Subject: Hand gun for foil-pack sealant

Hello,

We sell tools to window fitters and facade crews. More of them now buy sealant in foil packs, which leave less waste than cartridges, and they ask us for a hand gun to suit. We expect to sell 50,000 a year and want an ex-works cost of about 8 euros.

The gun takes 300 and 310 ml packs, 46 to 49 mm across and up to 200 mm long. The throw-away nozzles have a cone 34 mm across at its foot and a flange of 48 mm, 1.5 mm thick.

Cold sealant is stiff, so we need at least 800 N of push on the pack. That should take no more than 200 N of hand force at the middle of the trigger. A full pack should be empty in 25 squeezes. Handle and trigger together should measure no more than 80 mm front to back at the middle of the open trigger, or smaller hands can't reach.

The push must hold between squeezes. One thumb must be able to stop the flow, with no more than 15 N when there is no pressure. If a nozzle blocks, whatever encloses the pack must hold 8 bar without lasting damage.

Fitters reload with gloves on, and packs sometimes burst. Loading and cleaning out must need no tools.

The gun lives in a van and works outdoors in all weathers. Ready to put away, it must fit a tool box measuring 350 x 230 x 75 mm inside, and it must hang on a 6 mm peg. Empty, it should weigh no more than 650 g. We expect it to last 2,000 packs.

How you make it, and with whom, is up to you.

Regards,
Purchasing, hand tools

The designer's answer:

**What a soft pack asks of the gun**

A foil pack can't carry pressure itself, so the gun has to. I rate the push at 880 N, a tenth above the brief. Over a 50 mm bore (1,963 mm²) that is 0.45 MPa. A blocked nozzle at 8 bar loads the barrel's ends with 0.8 x 1,963 = 1,570 N. Emptying a 200 mm pack in 25 squeezes needs 8 mm per squeeze.

**Holding the pack**

1. *A closed barrel.* An open cradle is lighter and suits rigid cartridges, but foil would bulge out and burst. The bore is 50 mm, 1 mm over the largest pack. The piston travels 203.9 mm, enough for a 200 mm pack and the 1.5 mm nozzle flange. Only the piston screw's head, 2.75 mm high, presses about 0.4 mm into the soft end of the longest pack.

2. *Thin aluminium tube with the threads rolled into its wall.* The barrel is 6061-T4, 52 x 1 mm and 215 mm long, and weighs about 93 g. A cut thread 1.2 mm deep with 1 mm left under it needs a 2.2 mm wall. That tube weighs about 209 g and takes the gun to 676 g, over the limit. A 1 mm steel tube would take it to about 737 g. Separate threaded end rings would add two turned pieces and two joints, which works against the 8 euro aim. The rolled thread is round and coarse, with a 5 mm pitch. Its roots and crests have an inside radius of 1 mm, so that the wall can follow.

3. *Two screw caps of glass-filled nylon (PA6-GF30).* Ribs give gloves a grip. The front cap's 36 mm opening passes the nozzle's cone and holds its flange. The rear cap is clamped to the frame, and two pegs keep it from turning. The barrel also unscrews by hand for cleaning.

4. *A springy piston instead of a seal.* The foil holds the sealant, so the piston only has to scrape the foil ahead of it. Its acetal lip is moulded 0.5 mm over the bore and slotted into twelve segments. The slots let air pass. The lip's root is 1.4 mm thick: one of 1.1 mm would see an estimated 73 MPa at 8 bar, against 65 for acetal. A 36 mm steel washer behind the nose carries the thrust.

**Pushing without teeth**

5. *A smooth rod gripped by tilting plates.* A toothed rod and pawl would also work on an oily rod. But it needs about 68 teeth cut at 3 mm pitch, and it can lose up to a whole tooth per squeeze. Plain bar is cheaper and grips anywhere. The drive plate has an 8.2 mm hole on the 8 mm rod and bites at 2.7 degrees.

6. *The plates must lock themselves.* A plate holds if friction exceeds its thickness over twice its lever. The drive plate is 4 mm thick and is pushed at least 16.5 mm from the rod's axis: 4 / (2 x 16.5) = 0.12. The release plate is 3 mm thick and rocks 14 mm from the axis: 3 / (2 x 14) = 0.11. I take 0.13 as the least safe value, still to be tested. Both plates are hardened C45, because their hole edges do the gripping.

7. *An 8 mm rod of 42CrMo4.* With no side support from the soft piston, 204 mm of 6 mm rod buckles at about 770 N; 8 mm holds about 2,440 N. The release plate also bends the rod: 880 x 14 / 50.3 = 245 MPa, too much for mild steel.

8. *A release on the same rod.* A spring keeps the release plate tilted by 5.1 degrees, so the push holds between squeezes. The thumb swings it 6.5 degrees, just past square, and the rod is free. The plate rocks under the frame's lug, which is 9 mm thick inside the plate's fork. At 6 mm the lug would see 193 MPa at 8 bar, against a yield of 160.

**Hand force against squeezes**

9. *A crank of 15.5 mm and a swing of 40 degrees.* The first 6 degrees only tilt the drive plate. The rest advances the rod 15.5 x (sin 13° + sin 21°) = 9.0 mm. The middle of the trigger is 65 mm from the pivot, so 800 N takes 800 x 15.5 / 65 = 191 N before friction, and an estimated 243 N with it. Reaching 200 N would need a crank of 12.8 mm at most. That gives at most 7.5 mm per squeeze, so at least 27 squeezes. At 40 degrees the two targets conflict, and I keep the squeezes. The crank must become 11.5 mm and the swing 50 degrees: 11.5 x 2 x sin 25° - 1.6 mm of tilting = 8.1 mm, at 800 x 11.5 / 65 = 142 N plus at most the present 52 N of friction, so 194 N before the thicker lip's added drag, to be tested. The pivot must move 4 mm toward the rod to keep the drive pin in its window, and the trigger's spur must still clear the rear cap. With its present shape it would run about 1 mm into the cap, so the trigger's spur, fork and stop have to be worked out anew.

10. *A die-cast frame and trigger in A380.* At this volume a die pays for itself, and one casting holds handle, pivot, rod guide, release lug and hanging slot. The handle is ribbed, with a 3.6 mm web.

11. *A hollow screw on the rod's axis.* This M14 x 1.5 screw clamps the rear cap through a 42 mm washer, guides the rod and seats the drive spring. Its head is also the piston's rear stop.

**How each piece is made**

- Frame and trigger: die cast on the middle plane with one slide each, drilled, powder coated. They need draft and even walls.
- Barrel: drawn tube, sawn, faced, coated between its ends, then thread rolled.
- Caps: injection moulded. The thread is cut on a lathe, as we have no unscrewing core, so each cap has a run-out groove at its floor.
- Piston and knob: injection moulded, the knob round its nut.
- Plates: blanked from strip, holes drilled to size, hardened, zinc plated. Washers: blanked, zinc plated.
- Rod: quenched and tempered bright bar, turned, threaded, zinc plated.
- Rivets and hollow screw: cold headed from C10C.
- Springs: coiled from spring wire.
- Bought: M5 x 12 button-head screw (ISO 7380) and M6 nut (ISO 4032).

**Assembly, from the pivot outwards**

1. Lay the drive plate in the frame's window.
2. Slide on the trigger, push in both rivets and roll their tails.
3. Drop the drive spring into the boss. Add the rear cap, cap washer and hollow screw, with thread-locking compound on the screw.
4. Fit the release spring and release plate.
5. Hold the release plate square, feed the rod through from the front and screw on the knob with thread-locking compound.
6. Screw on the barrel.
7. Fit the backing washer, piston and piston screw from the front, again with compound.
8. Screw on the front cap.

**Check against the brief**

- Packs and nozzles: met; 50 mm bore, 203.9 mm of travel, 36 mm opening.
- Push of 800 N, held between squeezes: to be tested. The frame's lug is estimated at 72 MPa at 880 N, against a yield of 160. The plates hold only on a dry rod; on an oiled one they can slip. That stays open: the plates need longer levers, or the rod needs teeth.
- Hand force of 200 N: missed; about 243 N at the middle of the trigger.
- 25 squeezes: met; 200 / 9.0 is just over 22. With the smaller crank 200 / 8.1 is just under 25, to be tested.
- Reach of 80 mm: met; about 72 mm. At 50 degrees the open trigger stands 8 mm farther forward, but level with a part of the handle that is 2 mm closer: about 78 mm, to be checked on the new model.
- Thumb force of 15 N: met without pressure. The spring's 17 N acts at 14 mm and the thumb at about 47 mm, which gives 5 N. Under pressure it takes more; the force at 880 N has yet to be worked out, then tested.
- 8 bar: to be tested. The plain wall sees only 0.8 x 25.5 / 1 = 20 MPa, but the thread's run-out is estimated at up to 126 MPa at 9 bar, so 126 x 8 / 9 = 112 MPa at 8 bar. 6061-T4 tube typically yields at about 145, but only 110 is guaranteed, so the barrel must be aged to T6 after rolling and coated only then, or get a thicker wall. At 1,570 N the lug sees 72 x 1,570 / 880 = 128 MPa. The release plate sees 1,570 x 10 / 31 = 506 MPa and the drive plate 1,570 x 9 / 25 = 565 MPa, and hardened C45 yields above 1,000. The rest of the frame is rated for 880 N, not for this case. It and both caps must be worked out at 1,570 N before release, and thickened where they fall short.
- No tools, gloves on: the front cap and the barrel unscrew by hand; grip to be tested.
- Tool box: met; 310 x 205 x 65 mm with the rod home.
- Peg: met; the slot is 9 x 15 mm.
- 650 g: met; 560 g.
- Weather: the steel pieces we make are plated or blackened and castings are coated, but the barrel's threaded ends stay bare; to be tested. Blackening alone won't keep rust off the rivets, so they must be zinc plated too.
- 2,000 packs: to be tested. That is about 45,000 to 49,000 squeezes. The soft drive pin wears on the hardened plate, by an estimated 0.4 mm dry or 0.04 mm greased, and the grease must stay off the rod. Dry wear would cut the smaller crank's 8.1 mm to 7.7 mm, or 26 squeezes, so the pin needs a hardened shank.
- 8 euros: not costed yet, which must be done before release. The plain rod, rolled threads and one-piece frame serve it; cutting 100,000 cap threads a year works against it.

One more weak spot: in the barrel's threaded ends the piston's lip has no close wall behind it. I estimate 25 MPa there at the rated push, against 65 for acetal. At 8 bar it is 73 x (1.1 / 1.4)² = 45 MPa. The thicker root makes the lip press up to twice as hard on the bore, so its drag needs a test. With the smaller crank, 34 N more drag would add 34 x 11.5 / 65 = 6 N at the trigger and use up the margin to 200 N.

The model below doesn't have the new crank, pivot and swing yet, nor the changes that the barrel, the rivets and the plates or rod need. We can't release the gun to you before all of them are in.

design.py (build123d, millimetres) builds the pieces and their assembly, and ends with product, the parts list, where each made piece names the folder of its shop programs.

FILE: design.py
from math import cos, radians, sin, tan

from build123d import *


# A corner is (x, y, radius). A HALF is half a thickness, measured from the middle plane.

# Barrel: thin tube with a round thread rolled out of each end
BARREL_D, BARREL_L = 52, 215
BORE, LEAD_IN, BARREL_EDGE = 50, 0.4, 0.2  # takes standard foil packs of 300 and 310 ml, 46 to 49 across and up to 200 long
THREAD_D, THREAD_PITCH, THREAD_DEPTH, FLANK, THREAD_Z, THREAD_TURNS = 55, 5, 1.2, 40, 4, 4  # the crest passes +x at THREAD_Z from the end
ROLLED_WALL, ROOT_FLAT, ROOT_R, CREST_R = 0.85, 1, 1, 1.85  # root and crest bend round a radius of one tube wall
PILOT_L, COLLAR_Z, COLLAR_L, RUN_OUT = 2.5, 5, 12, 3  # plain end, threaded length and its cone

# Caps
CAP_D, CAP_H, CAP_EDGE, CAP_SHOULDER, CAP_DRAFT = 64, 22, 1, 1.5, 0.6
RIB_GROUPS, RIB_STEP, RIB_R, RIB_H = 6, 9.5, 3.5, 0.7
REAR_CAP_TURN, FRONT_CAP_TURN = -6.5, 10.5
CAP_FLOOR, CAP_BORE, CAP_MOUTH, THREAD_PLAY, GROOVE_FLAT = 3.5, 53.2, 1.8, 0.2, 2.1
UNDERCUT_D, UNDERCUT_L, UNDERCUT_RAMP, UNDERCUT_R = 56.6, 4.5, 1.5, 2  # the thread is cut after moulding, for want of an unscrewing core
PEG_D, PEG_HOLE, PEG_H, PEG_R = 4, 4.4, 2.5, 16.5  # two pegs of the frame keep the rear cap from turning
NOZZLE_HOLE, SCREW_CLEAR = 36, 14.5  # the front opening passes a cone nozzle and holds its flange
FRONT_HOLES, REAR_HOLES = [(0, NOZZLE_HOLE)], [(0, SCREW_CLEAR), (PEG_R, PEG_HOLE), (-PEG_R, PEG_HOLE)]
FRAME_Z = BARREL_L + 2 * CAP_FLOOR

# Drive: x from the rod, z from the face of the frame's flange
THRUST = 880  # rated, in newtons
PIVOT_X, PIVOT_Z, CRANK, CRANK_ANGLE = -32, 35, 15.5, 19
SWING, TAKE_UP = 40, 6  # the first degrees of the trigger's swing only cock the drive plate
PIN_X, PIN_Z = PIVOT_X + CRANK * cos(radians(CRANK_ANGLE)), PIVOT_Z + CRANK * sin(radians(CRANK_ANGLE))
STROKE, ADVANCE = (CRANK * (sin(radians(CRANK_ANGLE - lost)) + sin(radians(SWING - CRANK_ANGLE))) for lost in (0, TAKE_UP))
ROLL_D, ROLL_H, HOLLOW_D = 7.6, 1.1, 3.5  # a rivet's rolled tail
RIVET_D, RIVET_PLAY, PIVOT_HOLE, RIVET_HEAD_D, RIVET_HEAD_H, HOLLOW_DEPTH = 6, 0.1, 6.2, 9, 2, 1
TAIL_D, SHANK_L, STEP_L = 5, 15.3, 0.3  # the tail is rolled against a shoulder, so that the fork isn't squeezed
DRIVE_T, DRIVE_TOP = 4, PIN_Z - RIVET_D / 2
DRIVE_HOLE, DRIVE_COCK = 8.2, 2.7  # the hole bites on the rod at this angle
DRIVE_SIDE = [(-20.5, 4.7, 2), (-8.5, 4.7, 2.5), (-3, 9, 6), (15, 9, 8)]  # its widths
RELEASE_T, RELEASE_Z, RELEASE_TILT = 3, 65.5, 5.1
RELEASE_HOLE, RELEASE_SWING, FULCRUM_X = 8.3, 6.5, 14  # the hole bites on the rod at RELEASE_TILT
FORK_GAP = 10.6  # the plate's fork lies in a groove on each side of the lug
RELEASE_SIDE = [(-38, 5, 4.5), (-16, 6, 12), (-5, 11.5, 10), (6, 11.5, 10), (18, 9.5, 2), (18, FORK_GAP / 2, 1.5), (9.6, FORK_GAP / 2, 2)]  # widest round the hole
FULCRUM_Z = RELEASE_Z + RELEASE_T / 2 / cos(radians(RELEASE_TILT)) - FULCRUM_X * tan(radians(RELEASE_TILT))

# Frame
DRAFT, ROOT, CAST_EDGE = 2, 0.6, 0.8
WEB_HALF, RIM_HALF, NECK_HALF, BODY_HALF, WALL_HALF, POST_HALF, LUG_HALF, BACK_HALF, GUIDE_HALF = 1.8, 4, 4.5, 4.5, 6.5, 7.2, 8, 8, 11
FLANGE_D, FLANGE_RIM, FLANGE_H, BOSS_D, BOSS_H = 45, 5, 7.5, 23, 19
POCKET_W, POCKET_DEPTH, POCKET_ARC, POCKET_DRAFT = 6.5, 3, 110, 8  # core out the flange
WALL_Z, WALL_T, WALL_ENDS = 52, 3, (-44, -7)
GUIDE_FOOT, GUIDE_TOP, GUIDE_CORNER, GUIDE_Z = (-16, 20), (-8, 9), 6, 50.8  # the rear wall widens and thickens round the rod
GUIDE_D, PAD_D, PAD_HALF = 8.4, 11, 5  # the rod's guides and the trigger's bearing
POST_X, POST_W = -18, 4  # stops the release plate just past square
POST_TOP = FULCRUM_Z - RELEASE_T - (FULCRUM_X - POST_X + POST_W / 4) * tan(radians(RELEASE_SWING - RELEASE_TILT))
SLOT_AT, SLOT_L, SLOT_W = (30, 35.5), 15, 9
MARKS, MARK_D, MARK_DEPTH = [(-17.5, 11.5), (-33.5, 47.5)], 6, 0.3
BACK_T, BACK = 3, [(-164, 64, 0), (-153, 74, 28), (-65, 59, 5.5), (-58.5, 70.5, 2.5), (-38, 53.5, 0)]
RIM_T, RIM = 2.2, [(-160, 66.5, 0), (-44.5, 43.5, 9), (-37, 36, 0)]
GRIP_WEB = [(-157, 66, 0), (-158, 68.5, 0), (-146, 72, 0), (-137, 71.5, 0), (-65, 59.5, 0), (-58.5, 69.5, 0), (-38, 53.5, 0),
            (-34, 38, 0), (-39, 37.5, 0), (-45, 43.5, 0)]
BODY = [(-21.5, 3, 0), (-22.5, 5.5, 0), (-29.5, 18.5, 0), (-39, 31, 6), (-36.5, 43.5, 2), (-45, 54.5, 0), (10, 54.5, 0),
        (10, 70.5, 3), (15.5, 70.5, 3), (33, 50.5, 0), (19.5, 50.5, 1), (19.5, 3, 0)]
PIN_STOP = PIN_Z + RIVET_D / 2  # the window's edge stops the drive pin when the trigger is open
WINDOW = [(-22.2, 18, 7), (16, 18, 2), (16, 42.5, 0), (10, 42.5, 0), (10, 51, 4), (-9, 51, 3), (-9, PIN_STOP, 2), (-22.2, PIN_STOP, 1.5)]
EAR_RIM_T, EAR_RIM_HALF, EAR = 2, 3, [(18, 3, 0), (20.3, 3.8, 0), (39, 27.8, 1.5), (39, 42.7, 1.5), (30, 52, 0), (18, 52, 0)]  # along the middle of its rim
KNEE_HALF, KNEE = 5.2, [(10, 52, 0), (16.8, 52, 4), (16.8, 45, 0)]  # the rear wall's edge turns down the spine
SHOULDER = [(10, 44, 0), (10, DRIVE_TOP, 1), (13.2, DRIVE_TOP, 1), (14, 39.8, 1), (17.5, 39.8, 0), (17.5, 44, 0)]  # squares the drive plate
LUG_GROOVE = [(-5.5, -4, 0), (12, -4, 0), (12, 0.7, 0), (0, 0.1, 3), (-5.5, 1, 0)]  # about the release plate's fulcrum

# Trigger: x along it from the pivot, z toward the handle; it stands open at TRIGGER_ANGLE
TRIGGER_ANGLE, GRIP_EDGE = 30, 2.3
GRIP_HALF, CHEEK_HALF, FORK_HALF, FORK_DRAFT = 8, 9.5, 5.45, 1.5
GRIP_FRONT = [(-126, -7.3, 0), (-119, -1.3, 10), (-107, -0.8, 18), (-81, -11, 120), (-35.5, -17.3, 6),
              (-33.3, -28.5, 2.7), (-27.7, -28.5, 3), (-19.5, -20.7, 30), (-9.5, -15.5, 0)]  # a small flat on the spur takes the gate
GRIP_BACK = [(-13, 1.5, 0), (-43, -2.5, 130), (-95, 7, 90), (-118, 6.3, 22), (-131.5, -3.3, 0)]
CHEEK = [(-11.5, -16.8, 0), (4.5, -9, 25), (21.8, -11.2, 7), (24.3, 5.3, 9), (-3, 10.3, 14), (-11, 2.5, 6), (-15.5, 1.5, 0)]
CHANNEL = [(-124, 30, 0), (-121.5, 0, 1.2), (-116, 1.3, 8), (-110, 1.5, 1.2), (-109.3, 12, 1), (-106, 12, 1), (-105.3, 1.5, 1.5),
           (-80.5, -8, 117), (-33, -14.7, 8), (-30.3, -26.5, 1.5), (-21.5, -18.3, 30), (-8.3, -11.3, 2), (-7.3, -22, 1.5),
           (30, -22, 1.5), (33, 30, 0)]  # a cross rib near the tip stops on the handle
RIVET_PLACES = [(0, 0), (CRANK * cos(radians(CRANK_ANGLE - TRIGGER_ANGLE)), CRANK * sin(radians(CRANK_ANGLE - TRIGGER_ANGLE)))]

# Hollow screw and the two large washers
SCREW_D, SCREW_PITCH, SCREW_L, SCREW_NECK, SCREW_TAP_L = 14, 1.5, 20, 2.5, 17  # M14 x 1.5
SCREW_AF, SCREW_CORNERS, SCREW_HEAD = 21, 24, 4.5
CAP_WASHER_D, BACKING_D, WASHER_T = 42, 36, 2.5
SCREW_Z = FRAME_Z - CAP_FLOOR - WASHER_T

# Piston: a thin springy cup over the backing washer, which carries the thrust; drawn back, it nests over the hollow screw's head
PISTON_H, PISTON_WALL, PISTON_PLAY, PISTON_DRAFT, HEEL_D = 8, 1.6, 0.5, 2, 46
LIP_D = BORE + 0.5  # as moulded: the bore presses each segment in
LIP_H, LIP_T, LIP_TIP, LIP_SLOTS, SLOT_R, SLOT_GAP = 6, 1.4, 0.7, 12, 21, 0.8  # short springy segments that ride over the rolled threads; their slots pass air
M5, M5_PITCH, M5_CLEAR, BUTTON_L, BUTTON_D, BUTTON_H, KEY_AF, KEY_DEPTH = 5, 0.8, 5.3, 12, 9.5, 2.75, 3, 2  # ISO 7380, M5 x 12
BACKING_Z = CAP_FLOOR + PISTON_WALL
ROD_TIP_Z = BACKING_Z + WASHER_T
TRAVEL = SCREW_Z - SCREW_HEAD - ROD_TIP_Z

# Knob and rod
KNOB_Z, KNOB_D, KNOB_H, NECK_D, KNOB_RIM, KNOB_EDGE, FLARE_R = 296.5, 39, 13.5, 13, 2.2, 1.5, 15
DISH = [(7.5, 0, 0), (7.7, -7.5, 1), (12.5, -2.5, 6), (16, -1.2, 0.8), (16.3, 0, 0)]  # sunk from the top
RIBS, RIB_T, RIB_ROOT, MOULD_DRAFT = 6, 1.4, 0.5, 0.6
SOCKET_D, SOCKET_L = 8.1, 3.5  # the rod enters the knob, and its shoulder jams on the moulded-in nut
NUT_AF, NUT_H = 10, 5.2  # ISO 4032, M6
ROD_D, ROD_THREAD, ROD_PITCH, STUD_L = 8, 6, 1, 7  # M6 for the knob
RELIEF_D, RELIEF_W, ROD_CHAMFER, ROD_EDGE = 4.6, 1.5, 0.7, 0.3
TAP_L, DRILL_L, DRILL_POINT = 10, 13, 1.25  # M5 for the piston
ROD_L = KNOB_Z + SOCKET_L + STUD_L - ROD_TIP_Z

# Springs: outside diameter, wire, active coils, free length
DRIVE_SPRING, RELEASE_SPRING = (12, 1, 4, 24), (11.5, 0.9, 3, 16.5)  # free lengths
DRIVE_SPRING_Z, RELEASE_SPRING_Z = SCREW_Z + SCREW_L, FRAME_Z + WALL_Z + WALL_T
DRIVE_SPRING_L = FRAME_Z + DRIVE_TOP - DRIVE_T - DRIVE_SPRING_Z
RELEASE_SPRING_L = FRAME_Z + RELEASE_Z - RELEASE_T / 2 - RELEASE_SPRING[0] / 2 * tan(radians(RELEASE_TILT)) - RELEASE_SPRING_Z

UP = (Align.CENTER, Align.CENTER, Align.MIN)


def outline(corners):
    """A flat face through corners (x, y, radius)."""
    with BuildSketch() as sketch:
        with BuildLine():
            FilletPolyline(*[c[:2] for c in corners], radius=[c[2] for c in corners], close=True)
        make_face()
    return sketch.face()


def mirrored(side):
    """The corners of an outline that is symmetric about x, from those of one side."""
    return side + [(x, -y, r) for x, y, r in reversed(side)]


def strip(corners, thickness):
    """A flat band with round ends along corners (x, y, radius)."""
    with BuildLine() as line:
        FilletPolyline(*[c[:2] for c in corners], radius=[c[2] for c in corners[1:-1]])
    return Face(line.wire().offset_2d(thickness / 2))


def box_corners(ends, z0, z1, radius=0):
    return [(ends[0], z0, radius), (ends[1], z0, radius), (ends[1], z1, radius), (ends[0], z1, radius)]


def disc(at, d):
    return Pos(*at) * Face(Wire.make_circle(d / 2))


def layer(face, half, edge=0.0):
    """One side of a die-cast layer, from the parting plane XZ toward -y: drafted, with rounded edges."""
    with BuildPart() as part:
        extrude(Plane.XZ * face, half, dir=(0, -1, 0))
        draft([f for f in part.faces() if abs(f.normal_at().Y) < 0.5], Plane.XZ, DRAFT)
        if edge:
            fillet(part.faces().sort_by(Axis.Y)[0].edges(), edge)
    return part.part


def sunk(face, floor, half, edge):
    """The hollow that sinks a layer from half down to floor."""
    return mirror(layer(face, half - floor, edge), Plane.XZ.offset(half / 2))


def rooted(base, rib, radius=ROOT):
    """A layer and a higher one, with a radius where the higher one rises."""
    top = base.bounding_box().min.Y
    with BuildPart() as part:
        add(base)
        add(rib)
        fillet([e for e in part.edges(Select.NEW) if all(abs((e @ k).Y - top) < 1e-3 for k in (0, 0.5, 1))], radius)
    return part.part


def turned(corners, arc=360):
    """A solid of revolution about z from corners (r, z, radius)."""
    with BuildPart() as part:
        revolve(Plane.XZ * outline(corners), Axis.Z, arc)
    return part.part


def flange_pockets():
    with BuildPart() as pockets:
        with BuildSketch():
            for middle in (0, 180):
                SlotArc(Edge.make_circle(PEG_R, start_angle=middle - POCKET_ARC / 2, end_angle=middle + POCKET_ARC / 2), POCKET_W)
        extrude(amount=POCKET_DEPTH, taper=POCKET_DRAFT)
        fillet(pockets.edges().group_by(Axis.Z)[-1], CAST_EDGE)
    return pockets.part


def flange_pegs():
    return [Pos(0, y, 0) * Solid.make_cone(PEG_D / 2, PEG_D / 2 - 0.2, PEG_H, Plane.YX) for y in (-PEG_R, PEG_R)]


def frame_side():
    """What one die half forms of the frame, without holes and pockets."""
    with BuildSketch() as ear:
        add(outline(EAR))
        with Locations(SLOT_AT):
            SlotOverall(SLOT_L, SLOT_W, rotation=90, mode=Mode.SUBTRACT)
    with BuildPart() as guide:
        for ends, y in ((GUIDE_FOOT, 0), (GUIDE_TOP, GUIDE_HALF)):
            with BuildSketch(Plane.XZ.offset(y)):
                lean = y * tan(radians(DRAFT))
                add(outline(box_corners(ends, GUIDE_Z + lean, WALL_Z + WALL_T - lean)))
        loft(ruled=True)
        fillet(guide.edges().filter_by(lambda e: abs(e.center().Y + GUIDE_HALF) < 1e-3 and e.length < GUIDE_CORNER), GUIDE_CORNER)
        fillet(guide.edges().filter_by(lambda e: e.center().Y < -1 and e.length > GUIDE_CORNER + 1), ROOT)
    boss = turned([(0, 0, 0), (FLANGE_D / 2, 0, 0), (FLANGE_D / 2, FLANGE_RIM, 1.5), (BOSS_D / 2, FLANGE_H, 1.2), (BOSS_D / 2, BOSS_H - 0.5, CAST_EDGE), (0, BOSS_H + 1, 0)], -180)
    body, web = layer(outline(BODY) - outline(WINDOW), BODY_HALF, ROOT), layer(outline(GRIP_WEB), WEB_HALF)
    wall = layer(outline(box_corners(WALL_ENDS, WALL_Z, WALL_Z + WALL_T, 1.2)), WALL_HALF, CAST_EDGE)
    with BuildPart() as frame:
        add([rooted(body, boss), rooted(body, wall), layer(disc((PIVOT_X, PIVOT_Z), PAD_D), PAD_HALF)])
        add([rooted(layer(ear.face(), WEB_HALF, ROOT), rib, 0.4) for rib in (body, layer(strip(EAR[1:-1], EAR_RIM_T), EAR_RIM_HALF, ROOT))])
        add([rooted(web, rib, 1) for rib in (body, layer(strip(BACK, BACK_T), BACK_HALF, 1))])
        add(rooted(web, layer(strip(RIM, RIM_T), RIM_HALF, ROOT)))
        add([guide.part, layer(strip(KNEE, BACK_T), KNEE_HALF, ROOT), layer(outline(SHOULDER), WEB_HALF, ROOT)])
        add(layer(outline(box_corners((POST_X - POST_W / 2, POST_X + POST_W / 2), WALL_Z + 0.5, POST_TOP, 1.1)), POST_HALF, CAST_EDGE))
        add(layer(split(outline(BODY), Plane.ZX.offset(FULCRUM_Z - 6)).face(), LUG_HALF, ROOT))  # the lug's head, down to just below its groove
        add(sunk(Pos(FULCRUM_X, FULCRUM_Z) * outline(LUG_GROOVE), NECK_HALF, LUG_HALF, CAST_EDGE), mode=Mode.SUBTRACT)
        with Locations(*[Plane.XZ.offset(BODY_HALF - MARK_DEPTH) * Pos(*at) for at in MARKS]):  # ejector marks
            Cone(MARK_D / 2 - 0.2, MARK_D / 2, MARK_DEPTH, align=UP, mode=Mode.SUBTRACT)
    return frame.part


def make_frame():
    with BuildPart() as frame:
        add(frame_side())
        mirror(about=Plane.XZ)
        add(flange_pockets(), mode=Mode.SUBTRACT)
        add(flange_pegs())
        Cylinder(SCREW_D / 2, SCREW_TAP_L, align=UP, mode=Mode.SUBTRACT)
        Cylinder((SCREW_D - SCREW_PITCH) / 2, BOSS_H + 2, align=UP, mode=Mode.SUBTRACT)
        Cylinder(GUIDE_D / 2, WALL_Z + WALL_T, align=UP, mode=Mode.SUBTRACT)
        with Locations(Plane.XZ * Pos(PIVOT_X, PIVOT_Z)):
            Cylinder(PIVOT_HOLE / 2, 2 * PAD_HALF, mode=Mode.SUBTRACT)
    return frame.part


def trigger_side():
    """What one die half forms of the trigger."""
    with BuildPart() as trigger:
        add(layer(outline(GRIP_FRONT + GRIP_BACK), GRIP_HALF))
        for path, radius in ((GRIP_FRONT, GRIP_EDGE), (GRIP_BACK, CAST_EDGE)):
            side = trigger.faces().filter_by(Plane.XZ).sort_by(Axis.Y)[0]
            fillet(side.edges().sort_by_distance((path[2][0], -GRIP_HALF, path[2][1]))[0], radius)
        add(layer(outline(CHEEK), CHEEK_HALF, CAST_EDGE))
    return trigger.part


def trigger_channel():
    """The hollow of the grip and the fork; it widens toward the handle."""
    with BuildPart() as channel:
        extrude(Plane.XZ * outline(CHANNEL), FORK_HALF, both=True)
        draft(channel.faces().filter_by(Plane.XZ), Plane.YX, FORK_DRAFT)
        mouth = channel.faces().sort_by(Axis.Z)[-1]
        fillet([e for f in channel.faces() if abs(f.normal_at().Y) > 0.9 for e in f.edges() if e not in mouth.edges()], CAST_EDGE)
    return channel.part


def shank_corners(play=0):
    """Half section of a rivet's stepped shank, or of its hole, from the head to the far side of the trigger."""
    body, tail = (RIVET_D + play) / 2, (TAIL_D + play) / 2
    return [(body, 0, 0), (body, SHANK_L, 0), (tail, SHANK_L + STEP_L, 0), (tail, 2 * CHEEK_HALF, 0)]


def make_trigger():
    with BuildPart() as trigger:
        add(trigger_side())
        mirror(about=Plane.XZ)
        add(trigger_channel(), mode=Mode.SUBTRACT)
        with Locations(*[Plane.XZ.offset(-CHEEK_HALF) * Pos(*at) for at in RIVET_PLACES]):
            add(turned([(0, 0, 0), *shank_corners(RIVET_PLAY), (0, 2 * CHEEK_HALF, 0)]), mode=Mode.SUBTRACT)
    return trigger.part


def rivet_corners(tail):
    """Half section of a rivet, head down, with the given tail."""
    floor = 2 * CHEEK_HALF - HOLLOW_DEPTH
    return [(0, -RIVET_HEAD_H, 0), (RIVET_HEAD_D / 2, -RIVET_HEAD_H, 1.2), (RIVET_HEAD_D / 2, 0, 0), *shank_corners(), *tail, (HOLLOW_D / 2, floor, 0), (0, floor - 0.8, 0)]


def make_rivet():
    grip = 2 * CHEEK_HALF
    return turned(rivet_corners([(ROLL_D / 2, grip, 0), (ROLL_D / 2, grip + ROLL_H, 0.9), (HOLLOW_D / 2, grip + ROLL_H, 1)]))


def plate(face, hole, thickness):
    with BuildPart() as part:
        with BuildSketch():
            add(face)
            Circle(hole / 2, mode=Mode.SUBTRACT)
        extrude(amount=thickness)
    return part.part


def make_drive_plate():
    return plate(outline(mirrored(DRIVE_SIDE)), DRIVE_HOLE, DRIVE_T)


def make_release_plate():
    return plate(outline(mirrored(RELEASE_SIDE)), RELEASE_HOLE, RELEASE_T)


def make_cap_washer():
    return plate(disc((0, 0), CAP_WASHER_D), SCREW_CLEAR, WASHER_T)


def make_backing_washer():
    return plate(disc((0, 0), BACKING_D), M5_CLEAR, WASHER_T)


def tube(outside, wall, length):
    with BuildPart() as part:
        Cylinder(outside / 2, length, align=UP)
        Cylinder(outside / 2 - wall, length, align=UP, mode=Mode.SUBTRACT)
    return part.part


def make_drive_spring():
    return tube(*DRIVE_SPRING[:2], DRIVE_SPRING_L)


def make_release_spring():
    return tube(*RELEASE_SPRING[:2], RELEASE_SPRING_L)

def make_rod():
    r, stud, drill, shoulder = ROD_D / 2, ROD_THREAD / 2, (M5 - M5_PITCH) / 2, ROD_L - STUD_L
    socket = [(0, DRILL_L + DRILL_POINT), (drill, DRILL_L), (drill, TAP_L), (M5 / 2, TAP_L), (M5 / 2, 0)]
    shank = [(r - ROD_EDGE, 0), (r, ROD_EDGE), (r, shoulder - ROD_EDGE), (r - ROD_EDGE, shoulder)]
    end = [(RELIEF_D / 2, shoulder), (RELIEF_D / 2, shoulder + RELIEF_W), (stud, shoulder + RELIEF_W), (stud, ROD_L - ROD_CHAMFER), (stud - ROD_CHAMFER, ROD_L), (0, ROD_L)]
    return turned([(*corner, 0) for corner in socket + shank + end])


def helix(side, z):
    """The turns of a thread's groove, from one side (r, z, radius) of its section; it starts on +x at z."""
    turn = Solid.sweep(Plane.XZ * outline(mirrored(side)), Wire(Edge.make_helix(THREAD_PITCH, THREAD_PITCH, THREAD_D / 2)), is_frenet=True)
    return [Pos(0, 0, z + k * THREAD_PITCH) * turn for k in range(THREAD_TURNS)]

def barrel_skin(rim, wall, crest_r):
    """All that lies within the barrel's outside (wall = 0) or inside; rim is the half section of its plain end."""
    plain, crest, slope = rim[-1][0], THREAD_D / 2 - wall, tan(radians(FLANK))
    flat, top, land = ROOT_FLAT / 2 + wall * tan(radians(45 - FLANK / 2)), crest + 0.1, THREAD_PITCH / 2 - 0.02
    groove = [(crest - THREAD_DEPTH, flat, ROOT_R + wall), (top, flat + (THREAD_DEPTH + 0.1) * slope, crest_r), (top, land, 0), (crest + 1, land, 0)]
    end = [(0, 0), *rim, (plain, PILOT_L), (crest, COLLAR_Z), (crest, COLLAR_Z + COLLAR_L), (plain, COLLAR_Z + COLLAR_L + RUN_OUT)]
    with BuildPart() as skin:
        add(turned([(r, z, 0) for r, z in end] + [(r, BARREL_L - z, 0) for r, z in reversed(end)]))
        for turn in helix(groove, THREAD_Z - THREAD_PITCH / 2):
            add([turn, Pos(0, 0, BARREL_L) * Rot(180, 0, 0) * turn], mode=Mode.SUBTRACT)
    return skin.part


def barrel_rims():
    """Outside and inside of the tube's chamfered end."""
    return [(BARREL_D / 2 - BARREL_EDGE, 0), (BARREL_D / 2, BARREL_EDGE)], [(BORE / 2 + LEAD_IN, 0), (BORE / 2, 2 * LEAD_IN)]


def make_barrel():
    outside, inside = barrel_rims()
    with BuildPart() as barrel:
        add(barrel_skin(outside, 0, CREST_R))
        add(barrel_skin(inside, ROLLED_WALL, CREST_R - ROLLED_WALL), mode=Mode.SUBTRACT)
    return barrel.part


def cap_outside(turn):
    """A cap's outside, mouth up: a drafted drum with groups of three ribs."""
    lean, crest = CAP_H * tan(radians(CAP_DRAFT)), CAP_D / 2 + RIB_H
    with BuildPart() as drum:
        Cone(CAP_D / 2 - lean, CAP_D / 2, CAP_H, align=UP)
        with Locations(*[Rot(0, 0, turn + step) for step in (-RIB_STEP, 0, RIB_STEP)]):
            with PolarLocations(crest - RIB_R, RIB_GROUPS, 90):
                Cone(RIB_R - lean, RIB_R, CAP_H, align=UP)
        add(turned([(0, 0, 0), (crest - CAP_SHOULDER, 0, 0), (crest + 1, CAP_SHOULDER + 1, 0), (crest + 1, CAP_H - CAP_EDGE - 1, 0),
                    (crest - CAP_EDGE, CAP_H, 0), (0, CAP_H, 0)]), mode=Mode.INTERSECT)  # chamfers both ends
    return drum.part


def cap_room():
    """The hollow of a cap: bore, undercut and mouth."""
    bore, undercut, top = CAP_BORE / 2, UNDERCUT_D / 2, CAP_FLOOR + UNDERCUT_L
    return turned([(0, CAP_FLOOR, 0), (undercut, CAP_FLOOR, UNDERCUT_R), (undercut, top, 0), (bore, top + UNDERCUT_RAMP, 0),
                   (bore, CAP_H - CAP_MOUTH, 0), (bore + CAP_MOUTH, CAP_H, 0), (0, CAP_H, 0)])


def floor_holes(*holes):
    return [Pos(0, y) * Solid.make_cone(d / 2 + 0.05, d / 2, CAP_FLOOR) for y, d in holes]


def cap(turn, holes):
    root, reach = THREAD_D / 2 + THREAD_PLAY, THREAD_DEPTH + THREAD_PLAY
    with BuildPart() as part:
        add(cap_outside(turn))
        add([cap_room(), *floor_holes(*holes)], mode=Mode.SUBTRACT)
        for groove in helix([(root, GROOVE_FLAT / 2, 0), (root - reach, GROOVE_FLAT / 2 + reach * tan(radians(FLANK)), 0)], CAP_FLOOR + THREAD_Z):
            add(groove, mode=Mode.SUBTRACT)
    return part.part


def make_front_cap():
    return cap(FRONT_CAP_TURN, FRONT_HOLES)


def make_rear_cap():
    return cap(REAR_CAP_TURN, REAR_HOLES)


def make_hollow_screw():
    blank = (SCREW_D - 0.65 * SCREW_PITCH) / 2
    with BuildPart() as screw:
        add(turned([(GUIDE_D / 2, -SCREW_HEAD, 0), (SCREW_CORNERS / 2, -SCREW_HEAD, 0.8), (SCREW_CORNERS / 2, 0, 0.5), (blank, 0, 0.4), (blank, SCREW_NECK, 0),
                    (SCREW_D / 2, SCREW_NECK, 0), (SCREW_D / 2, SCREW_L, 0), (GUIDE_D / 2, SCREW_L, 0)]))
        with BuildSketch():
            RegularPolygon(SCREW_AF / 2, 6, major_radius=False)
        extrude(amount=SCREW_L, both=True, mode=Mode.INTERSECT)
    return screw.part


def ribbed(hollow, root, tip):
    """A ring-shaped hollow as pockets between radial ribs, which thin from z = root to z = tip."""
    with BuildPart() as rib:
        with Locations((0, 0, (root + tip) / 2)):
            Box(BORE / 2, RIB_T, abs(tip - root), align=(Align.MIN, Align.CENTER, Align.CENTER))
        draft(rib.faces().filter_by(Plane.XZ), Plane((0, 0, root), z_dir=(0, 0, tip - root)), MOULD_DRAFT)
    pocket = (hollow - [rib.part, Rot(0, 0, 360 / RIBS) * rib.part]).solids().sort_by(SortBy.VOLUME)[0]
    flanks = [f for f in pocket.faces().filter_by(GeomType.PLANE) if abs(f.normal_at().Z) < 0.1]
    pocket = pocket.fillet(RIB_ROOT, [e for f in flanks for e in f.edges() if abs(e.center().Z - tip) > 1e-3])
    return [Rot(0, 0, k * 360 / RIBS) * pocket for k in range(RIBS)]


def piston_hollow():
    """Behind the piston's nose, with the screw's hole."""
    seat, r = PISTON_H - PISTON_WALL, BACKING_D / 2 + PISTON_PLAY
    return turned([(0, 0, 0), (r + seat * tan(radians(PISTON_DRAFT)), 0, 0), (r, seat, 0.5), (M5_CLEAR / 2, seat, 0), (M5_CLEAR / 2, PISTON_H, 0), (0, PISTON_H, 0)])


def make_piston():
    """From its heel (z = 0) to its nose."""
    lip, heel, nose = LIP_D / 2, HEEL_D / 2, BACKING_D / 2 + PISTON_PLAY + PISTON_WALL
    skirt, root = nose + PISTON_H * tan(radians(PISTON_DRAFT)), heel + (lip - heel) * PISTON_WALL / LIP_H - LIP_T
    with BuildPart() as piston:
        add(turned([(0, 0, 0), (heel, 0, 0), (lip, LIP_H, 0), (lip - LIP_TIP, LIP_H, 0), (root, PISTON_WALL, 0.5), (skirt, PISTON_WALL, 0.5), (nose, PISTON_H, 1), (0, PISTON_H, 0)]))
        with BuildSketch():
            with PolarLocations(SLOT_R, LIP_SLOTS, 180 / LIP_SLOTS):
                Rectangle(lip - skirt, SLOT_GAP, align=(Align.MIN, Align.CENTER))
        extrude(amount=LIP_H, taper=-MOULD_DRAFT, mode=Mode.SUBTRACT)
        add(piston_hollow(), mode=Mode.SUBTRACT)
    return piston.part


def knob_outside():
    rim = KNOB_H - KNOB_RIM
    with BuildPart() as knob:
        with BuildSketch(Plane.XZ) as section:
            with BuildLine():
                Polyline((NECK_D / 2, 0), (0, 0), (0, KNOB_H), (KNOB_D / 2 - 0.1, KNOB_H), (KNOB_D / 2, rim))
                RadiusArc((NECK_D / 2, 0), (KNOB_D / 2, rim), FLARE_R)
            make_face()
            fillet(section.vertices().sort_by_distance((KNOB_D / 2, KNOB_H, 0))[0], KNOB_EDGE)
        revolve(axis=Axis.Z)
    return knob.part


def knob_pockets():
    return ribbed(Pos(0, 0, KNOB_H) * turned(DISH), 0, KNOB_H)


def make_knob():
    with BuildPart() as knob:
        add(knob_outside())
        add(knob_pockets(), mode=Mode.SUBTRACT)
        Cylinder(SOCKET_D / 2, KNOB_H, align=UP, mode=Mode.SUBTRACT)
        with Locations((0, 0, SOCKET_L)):
            add(make_nut(), mode=Mode.SUBTRACT)
    return knob.part


def make_nut():
    with BuildPart() as nut:
        with BuildSketch():
            RegularPolygon(NUT_AF / 2, 6, major_radius=False)
            Circle(ROD_THREAD / 2, mode=Mode.SUBTRACT)
        extrude(amount=NUT_H)
    return nut.part


def make_piston_screw():
    r, head = M5 / 2, BUTTON_D / 2
    with BuildPart() as screw:
        add(turned([(0, -BUTTON_L, 0), (r, -BUTTON_L, 0), (r, 0, 0), (head, 0, 0), (head, 0.4, 0), (head - 1.2, 2.1, 3), (1.9, BUTTON_H, 0), (0, BUTTON_H, 0)]))
        with BuildSketch(Plane.XY.offset(BUTTON_H)):
            RegularPolygon(KEY_AF / 2, 6, major_radius=False)
        extrude(amount=-KEY_DEPTH, mode=Mode.SUBTRACT)
    return screw.part


if __name__ == "__main__":
    head, flip = Pos(0, 0, FRAME_Z), Rot(180, 0, 0)
    rivet = make_rivet()
    assembly = Compound(children=[
        head * make_frame(),  # Frame-1
        head * Pos(PIVOT_X, 0, PIVOT_Z) * Rot(0, -TRIGGER_ANGLE, 0) * make_trigger(),  # Trigger-1
        head * Pos(PIVOT_X, CHEEK_HALF, PIVOT_Z) * Rot(90, 0, 0) * rivet,  # Rivet-1
        head * Pos(PIN_X, CHEEK_HALF, PIN_Z) * Rot(90, 0, 0) * rivet,  # Rivet-2
        head * Pos(0, 0, DRIVE_TOP - DRIVE_T) * make_drive_plate(),  # Drive plate-1
        head * Pos(0, 0, RELEASE_Z) * Rot(0, RELEASE_TILT, 0) * Pos(0, 0, -RELEASE_T / 2) * make_release_plate(),  # Release plate-1
        Pos(0, 0, DRIVE_SPRING_Z) * make_drive_spring(),  # Drive spring-1
        Pos(0, 0, RELEASE_SPRING_Z) * make_release_spring(),  # Release spring-1
        head * flip * make_rear_cap(),  # Rear cap-1
        Pos(0, 0, SCREW_Z) * make_cap_washer(),  # Cap washer-1
        Pos(0, 0, SCREW_Z) * make_hollow_screw(),  # Hollow screw-1
        Pos(0, 0, CAP_FLOOR) * make_barrel(),  # Barrel-1
        Pos(0, 0, 0) * make_front_cap(),  # Front cap-1
        Pos(0, 0, ROD_TIP_Z) * make_rod(),  # Rod-1
        Pos(0, 0, BACKING_Z) * make_backing_washer(),  # Backing washer-1
        Pos(0, 0, CAP_FLOOR + PISTON_H) * flip * make_piston(),  # Piston-1
        Pos(0, 0, CAP_FLOOR) * flip * make_piston_screw(),  # Piston screw-1
        Pos(0, 0, KNOB_Z) * make_knob(),  # Knob-1
        Pos(0, 0, KNOB_Z + SOCKET_L) * make_nut(),  # Nut-1
    ])

    def thread(male, d, pitch, z0, z1):
        return {"male": male, "d": d, "pitch": pitch, "from": [0, 0, z0], "to": [0, 0, z1]}

    def made(folder, material, finish, *threads, **more):
        return {"folder": folder, "material": material, "finish": finish, **({"threads": threads} if threads else {}), **more}

    def squeeze(rod):
        """The plate cocks, takes the rod along, and springs back square."""
        return [{"move": {"trigger": TAKE_UP, "feed.turn": DRIVE_COCK}, "seconds": 0.15}, {"move": {"trigger": SWING, "rod": rod - ADVANCE}, "seconds": 0.6},
                {"move": {"trigger": 0, "feed.turn": 0}, "seconds": 0.4}]

    down, up = [0, 0, -1], [0, 0, 1]
    product = {
        "name": "Closed-barrel sealant gun",
        "yearly": 50000,
        "pieces": {
            "Frame": made("frame", "aluminium A380", "#1e1910 paint", thread(False, SCREW_D, SCREW_PITCH, 0, SCREW_TAP_L)),
            "Trigger": made("trigger", "aluminium A380", "#1e1910 paint"),
            "Rivet": made("rivet", "cold-heading steel C10C", "blackened steel", set=True),
            "Drive plate": made("drive_plate", "steel C45", "zinc steel"),
            "Release plate": made("release_plate", "steel C45", "zinc steel"),
            "Drive spring": made("drive_spring", "spring steel", "zinc steel"),
            "Release spring": made("release_spring", "spring steel", "zinc steel"),
            "Rear cap": made("rear_cap", "PA6-GF30", "#2c261e plastic"),
            "Front cap": made("front_cap", "PA6-GF30", "#2c261e plastic"),
            "Cap washer": made("cap_washer", "structural steel S355", "zinc steel"),
            "Hollow screw": made("hollow_screw", "cold-heading steel C10C", "zinc steel", thread(True, SCREW_D, SCREW_PITCH, SCREW_NECK, SCREW_L)),
            "Barrel": made("barrel", "aluminium 6061-T4", "#eeeeea paint"),
            "Rod": made("rod", "alloy steel 42CrMo4", "zinc steel", thread(False, M5, M5_PITCH, 0, TAP_L), thread(True, ROD_THREAD, ROD_PITCH, ROD_L - STUD_L + RELIEF_W, ROD_L)),
            "Backing washer": made("backing_washer", "structural steel S355", "zinc steel"),
            "Piston": made("piston", "acetal (POM)", "white plastic", flexible=True),
            "Knob": made("knob", "PA6", "#1f1b17 plastic"),
            "Piston screw": {"bought": "ISO7380 M5x12", "finish": "zinc steel"},
            "Nut": {"bought": "ISO4032 M6"},
        },
        "bodies": {
            "frame": ["Frame-1"],
            "trigger": ["Trigger-1", "Rivet-1", "Rivet-2"],
            "drive plate": ["Drive plate-1"],
            "release plate": ["Release plate-1"],
            "rod": ["Rod-1", "Backing washer-1", "Piston-1", "Piston screw-1", "Knob-1", "Nut-1"],
            "front cap": ["Front cap-1"],
        },
        "joins": [["Rivet-1", "Trigger-1", "stake"], ["Rivet-2", "Trigger-1", "stake"], ["Knob-1", "Nut-1", "overmould"]],  # both screws and the nut also get thread-locking compound
        "joints": [
            # the drive spring returns the trigger, through the drive plate and its pin
            {"name": "trigger", "type": "hinge", "on": "frame", "moves": "trigger", "at": [PIVOT_X, 0, FRAME_Z + PIVOT_Z], "axis": [0, 1, 0], "range": [0, SWING], "holds_by": "hand"},
            {"name": "feed", "type": "turn-slide", "on": "frame", "moves": "drive plate", "at": [FULCRUM_X, 0, FRAME_Z + DRIVE_TOP - DRIVE_T / 2], "axis": down, "about": [0, -1, 0],
             "range": {"slide": [0, STROKE], "turn": [0, DRIVE_COCK]}},
            {"name": "release", "type": "hinge", "on": "frame", "moves": "release plate", "at": [FULCRUM_X, 0, FRAME_Z + FULCRUM_Z], "axis": [0, -1, 0], "range": [0, RELEASE_SWING]},
            # only pulling back needs the release: forward the rod slips through, and it is free to turn
            {"name": "rod", "type": "slide", "on": "frame", "moves": "rod", "at": [0, 0, FRAME_Z], "axis": up, "range": [0, TRAVEL], "after": {"release": RELEASE_TILT}, "holds_by": ["Release plate-1", "Rod-1"]},
            # the barrel unscrews from the rear cap in the same way for cleaning
            {"name": "cap", "type": "screw", "on": "frame", "moves": "front cap", "at": [0, 0, 0], "axis": down, "pitch": THREAD_PITCH, "range": [0, 360 * 4], "comes_out": True},
        ],
        "followers": [{"joint": "feed.slide", "between": ["Drive plate-1", "Rivet-2"], "toward": -1}],
        "bends": [["Piston-1", "Barrel-1"]],  # the bore presses the lip's segments in
        "stops": [
            {"joint": "trigger", "at": 0, "between": ["Rivet-2", "Frame-1"]},
            {"joint": "trigger", "at": SWING, "between": ["Trigger-1", "Frame-1"]},
            {"joint": "release", "at": 0, "between": ["Release plate-1", "Rod-1"]},
            {"joint": "release", "at": RELEASE_SWING, "between": ["Release plate-1", "Frame-1"]},
            {"joint": "rod", "at": 0, "between": ["Piston-1", "Front cap-1"]},
            {"joint": "rod", "at": TRAVEL, "between": ["Backing washer-1", "Hollow screw-1"]},
        ],
        "springs": [
            {"copy": "Drive spring-1", "from": ["frame", [0, 0, DRIVE_SPRING_Z]], "to": ["drive plate", [0, 0, DRIVE_SPRING_Z + DRIVE_SPRING_L]]},
            {"copy": "Release spring-1", "from": ["frame", [0, 0, RELEASE_SPRING_Z]], "to": ["release plate", [0, 0, RELEASE_SPRING_Z + RELEASE_SPRING_L]]},
        ],
        "order": [
            {"put": ["Frame-1"]},
            {"put": ["Drive plate-1"], "from": [0, -1, 0], "travel": 30},
            {"put": ["Trigger-1"], "from": [-cos(radians(TRIGGER_ANGLE)), 0, -sin(radians(TRIGGER_ANGLE))], "travel": 50},
            {"put": ["Rivet-1", "Rivet-2"], "from": [0, 1, 0], "travel": 25},
            {"put": ["Drive spring-1"], "from": down, "travel": 40},
            {"put": ["Rear cap-1"], "from": down, "travel": 10},
            {"put": ["Cap washer-1"], "from": down, "travel": 25},
            {"put": ["Hollow screw-1"], "from": down, "travel": 40},
            {"put": ["Release spring-1"], "from": up, "travel": 20},
            {"put": ["Release plate-1"], "path": [[-9, 0, 9 * tan(radians(RELEASE_TILT))], [0, 0, 20]]},
            {"put": ["Rod-1"], "from": down, "travel": 120},
            {"group": "pull", "steps": [{"put": ["Nut-1"]}, {"put": ["Knob-1"], "from": up, "travel": 15}]},
            {"put": ["@pull"], "from": up, "travel": 20},
            {"put": ["Barrel-1"], "from": down, "travel": BARREL_L + 5, "lead": THREAD_PITCH, "at": [0, 0, 0]},
            {"put": ["Backing washer-1"], "from": down, "travel": 15},
            {"put": ["Piston-1"], "from": down, "travel": 15},
            {"put": ["Piston screw-1"], "from": down, "travel": 20},
            {"put": ["Front cap-1"], "from": down, "travel": 25, "lead": THREAD_PITCH, "at": [0, 0, 0]},
        ],
        "stands": False,  # it is held in the hand, and hung up by its slot
        "spec": {
            "size": [205, 65, 310],
            "grams": 560,
            "work": [{"drive": "trigger", "by": "hand", "out": "feed.slide", "travel": 9, "newtons": THRUST}],
            # barrel and cap are proved at twice the rating; the hand's force acts at mid-trigger, and the thrust is a pressure over the piston's face
            "loads": [{"joint": "trigger", "newtons": 250}, {"in": "Barrel-1", "bar": 9}, {"on": "Front cap-1", "newtons": 2 * THRUST, "way": down},
                      {"on": "Piston-1", "newtons": THRUST, "way": up, "at": [0, 0, CAP_FLOOR]}],
        },
        "show": [
            {"move": {"release": RELEASE_SWING}, "seconds": 0.3},
            {"move": {"rod": 100}, "seconds": 1.1},
            {"move": {"release": 0}, "seconds": 0.3},
            *[step for k in range(4) for step in squeeze(100 - k * ADVANCE)],
        ],
    }
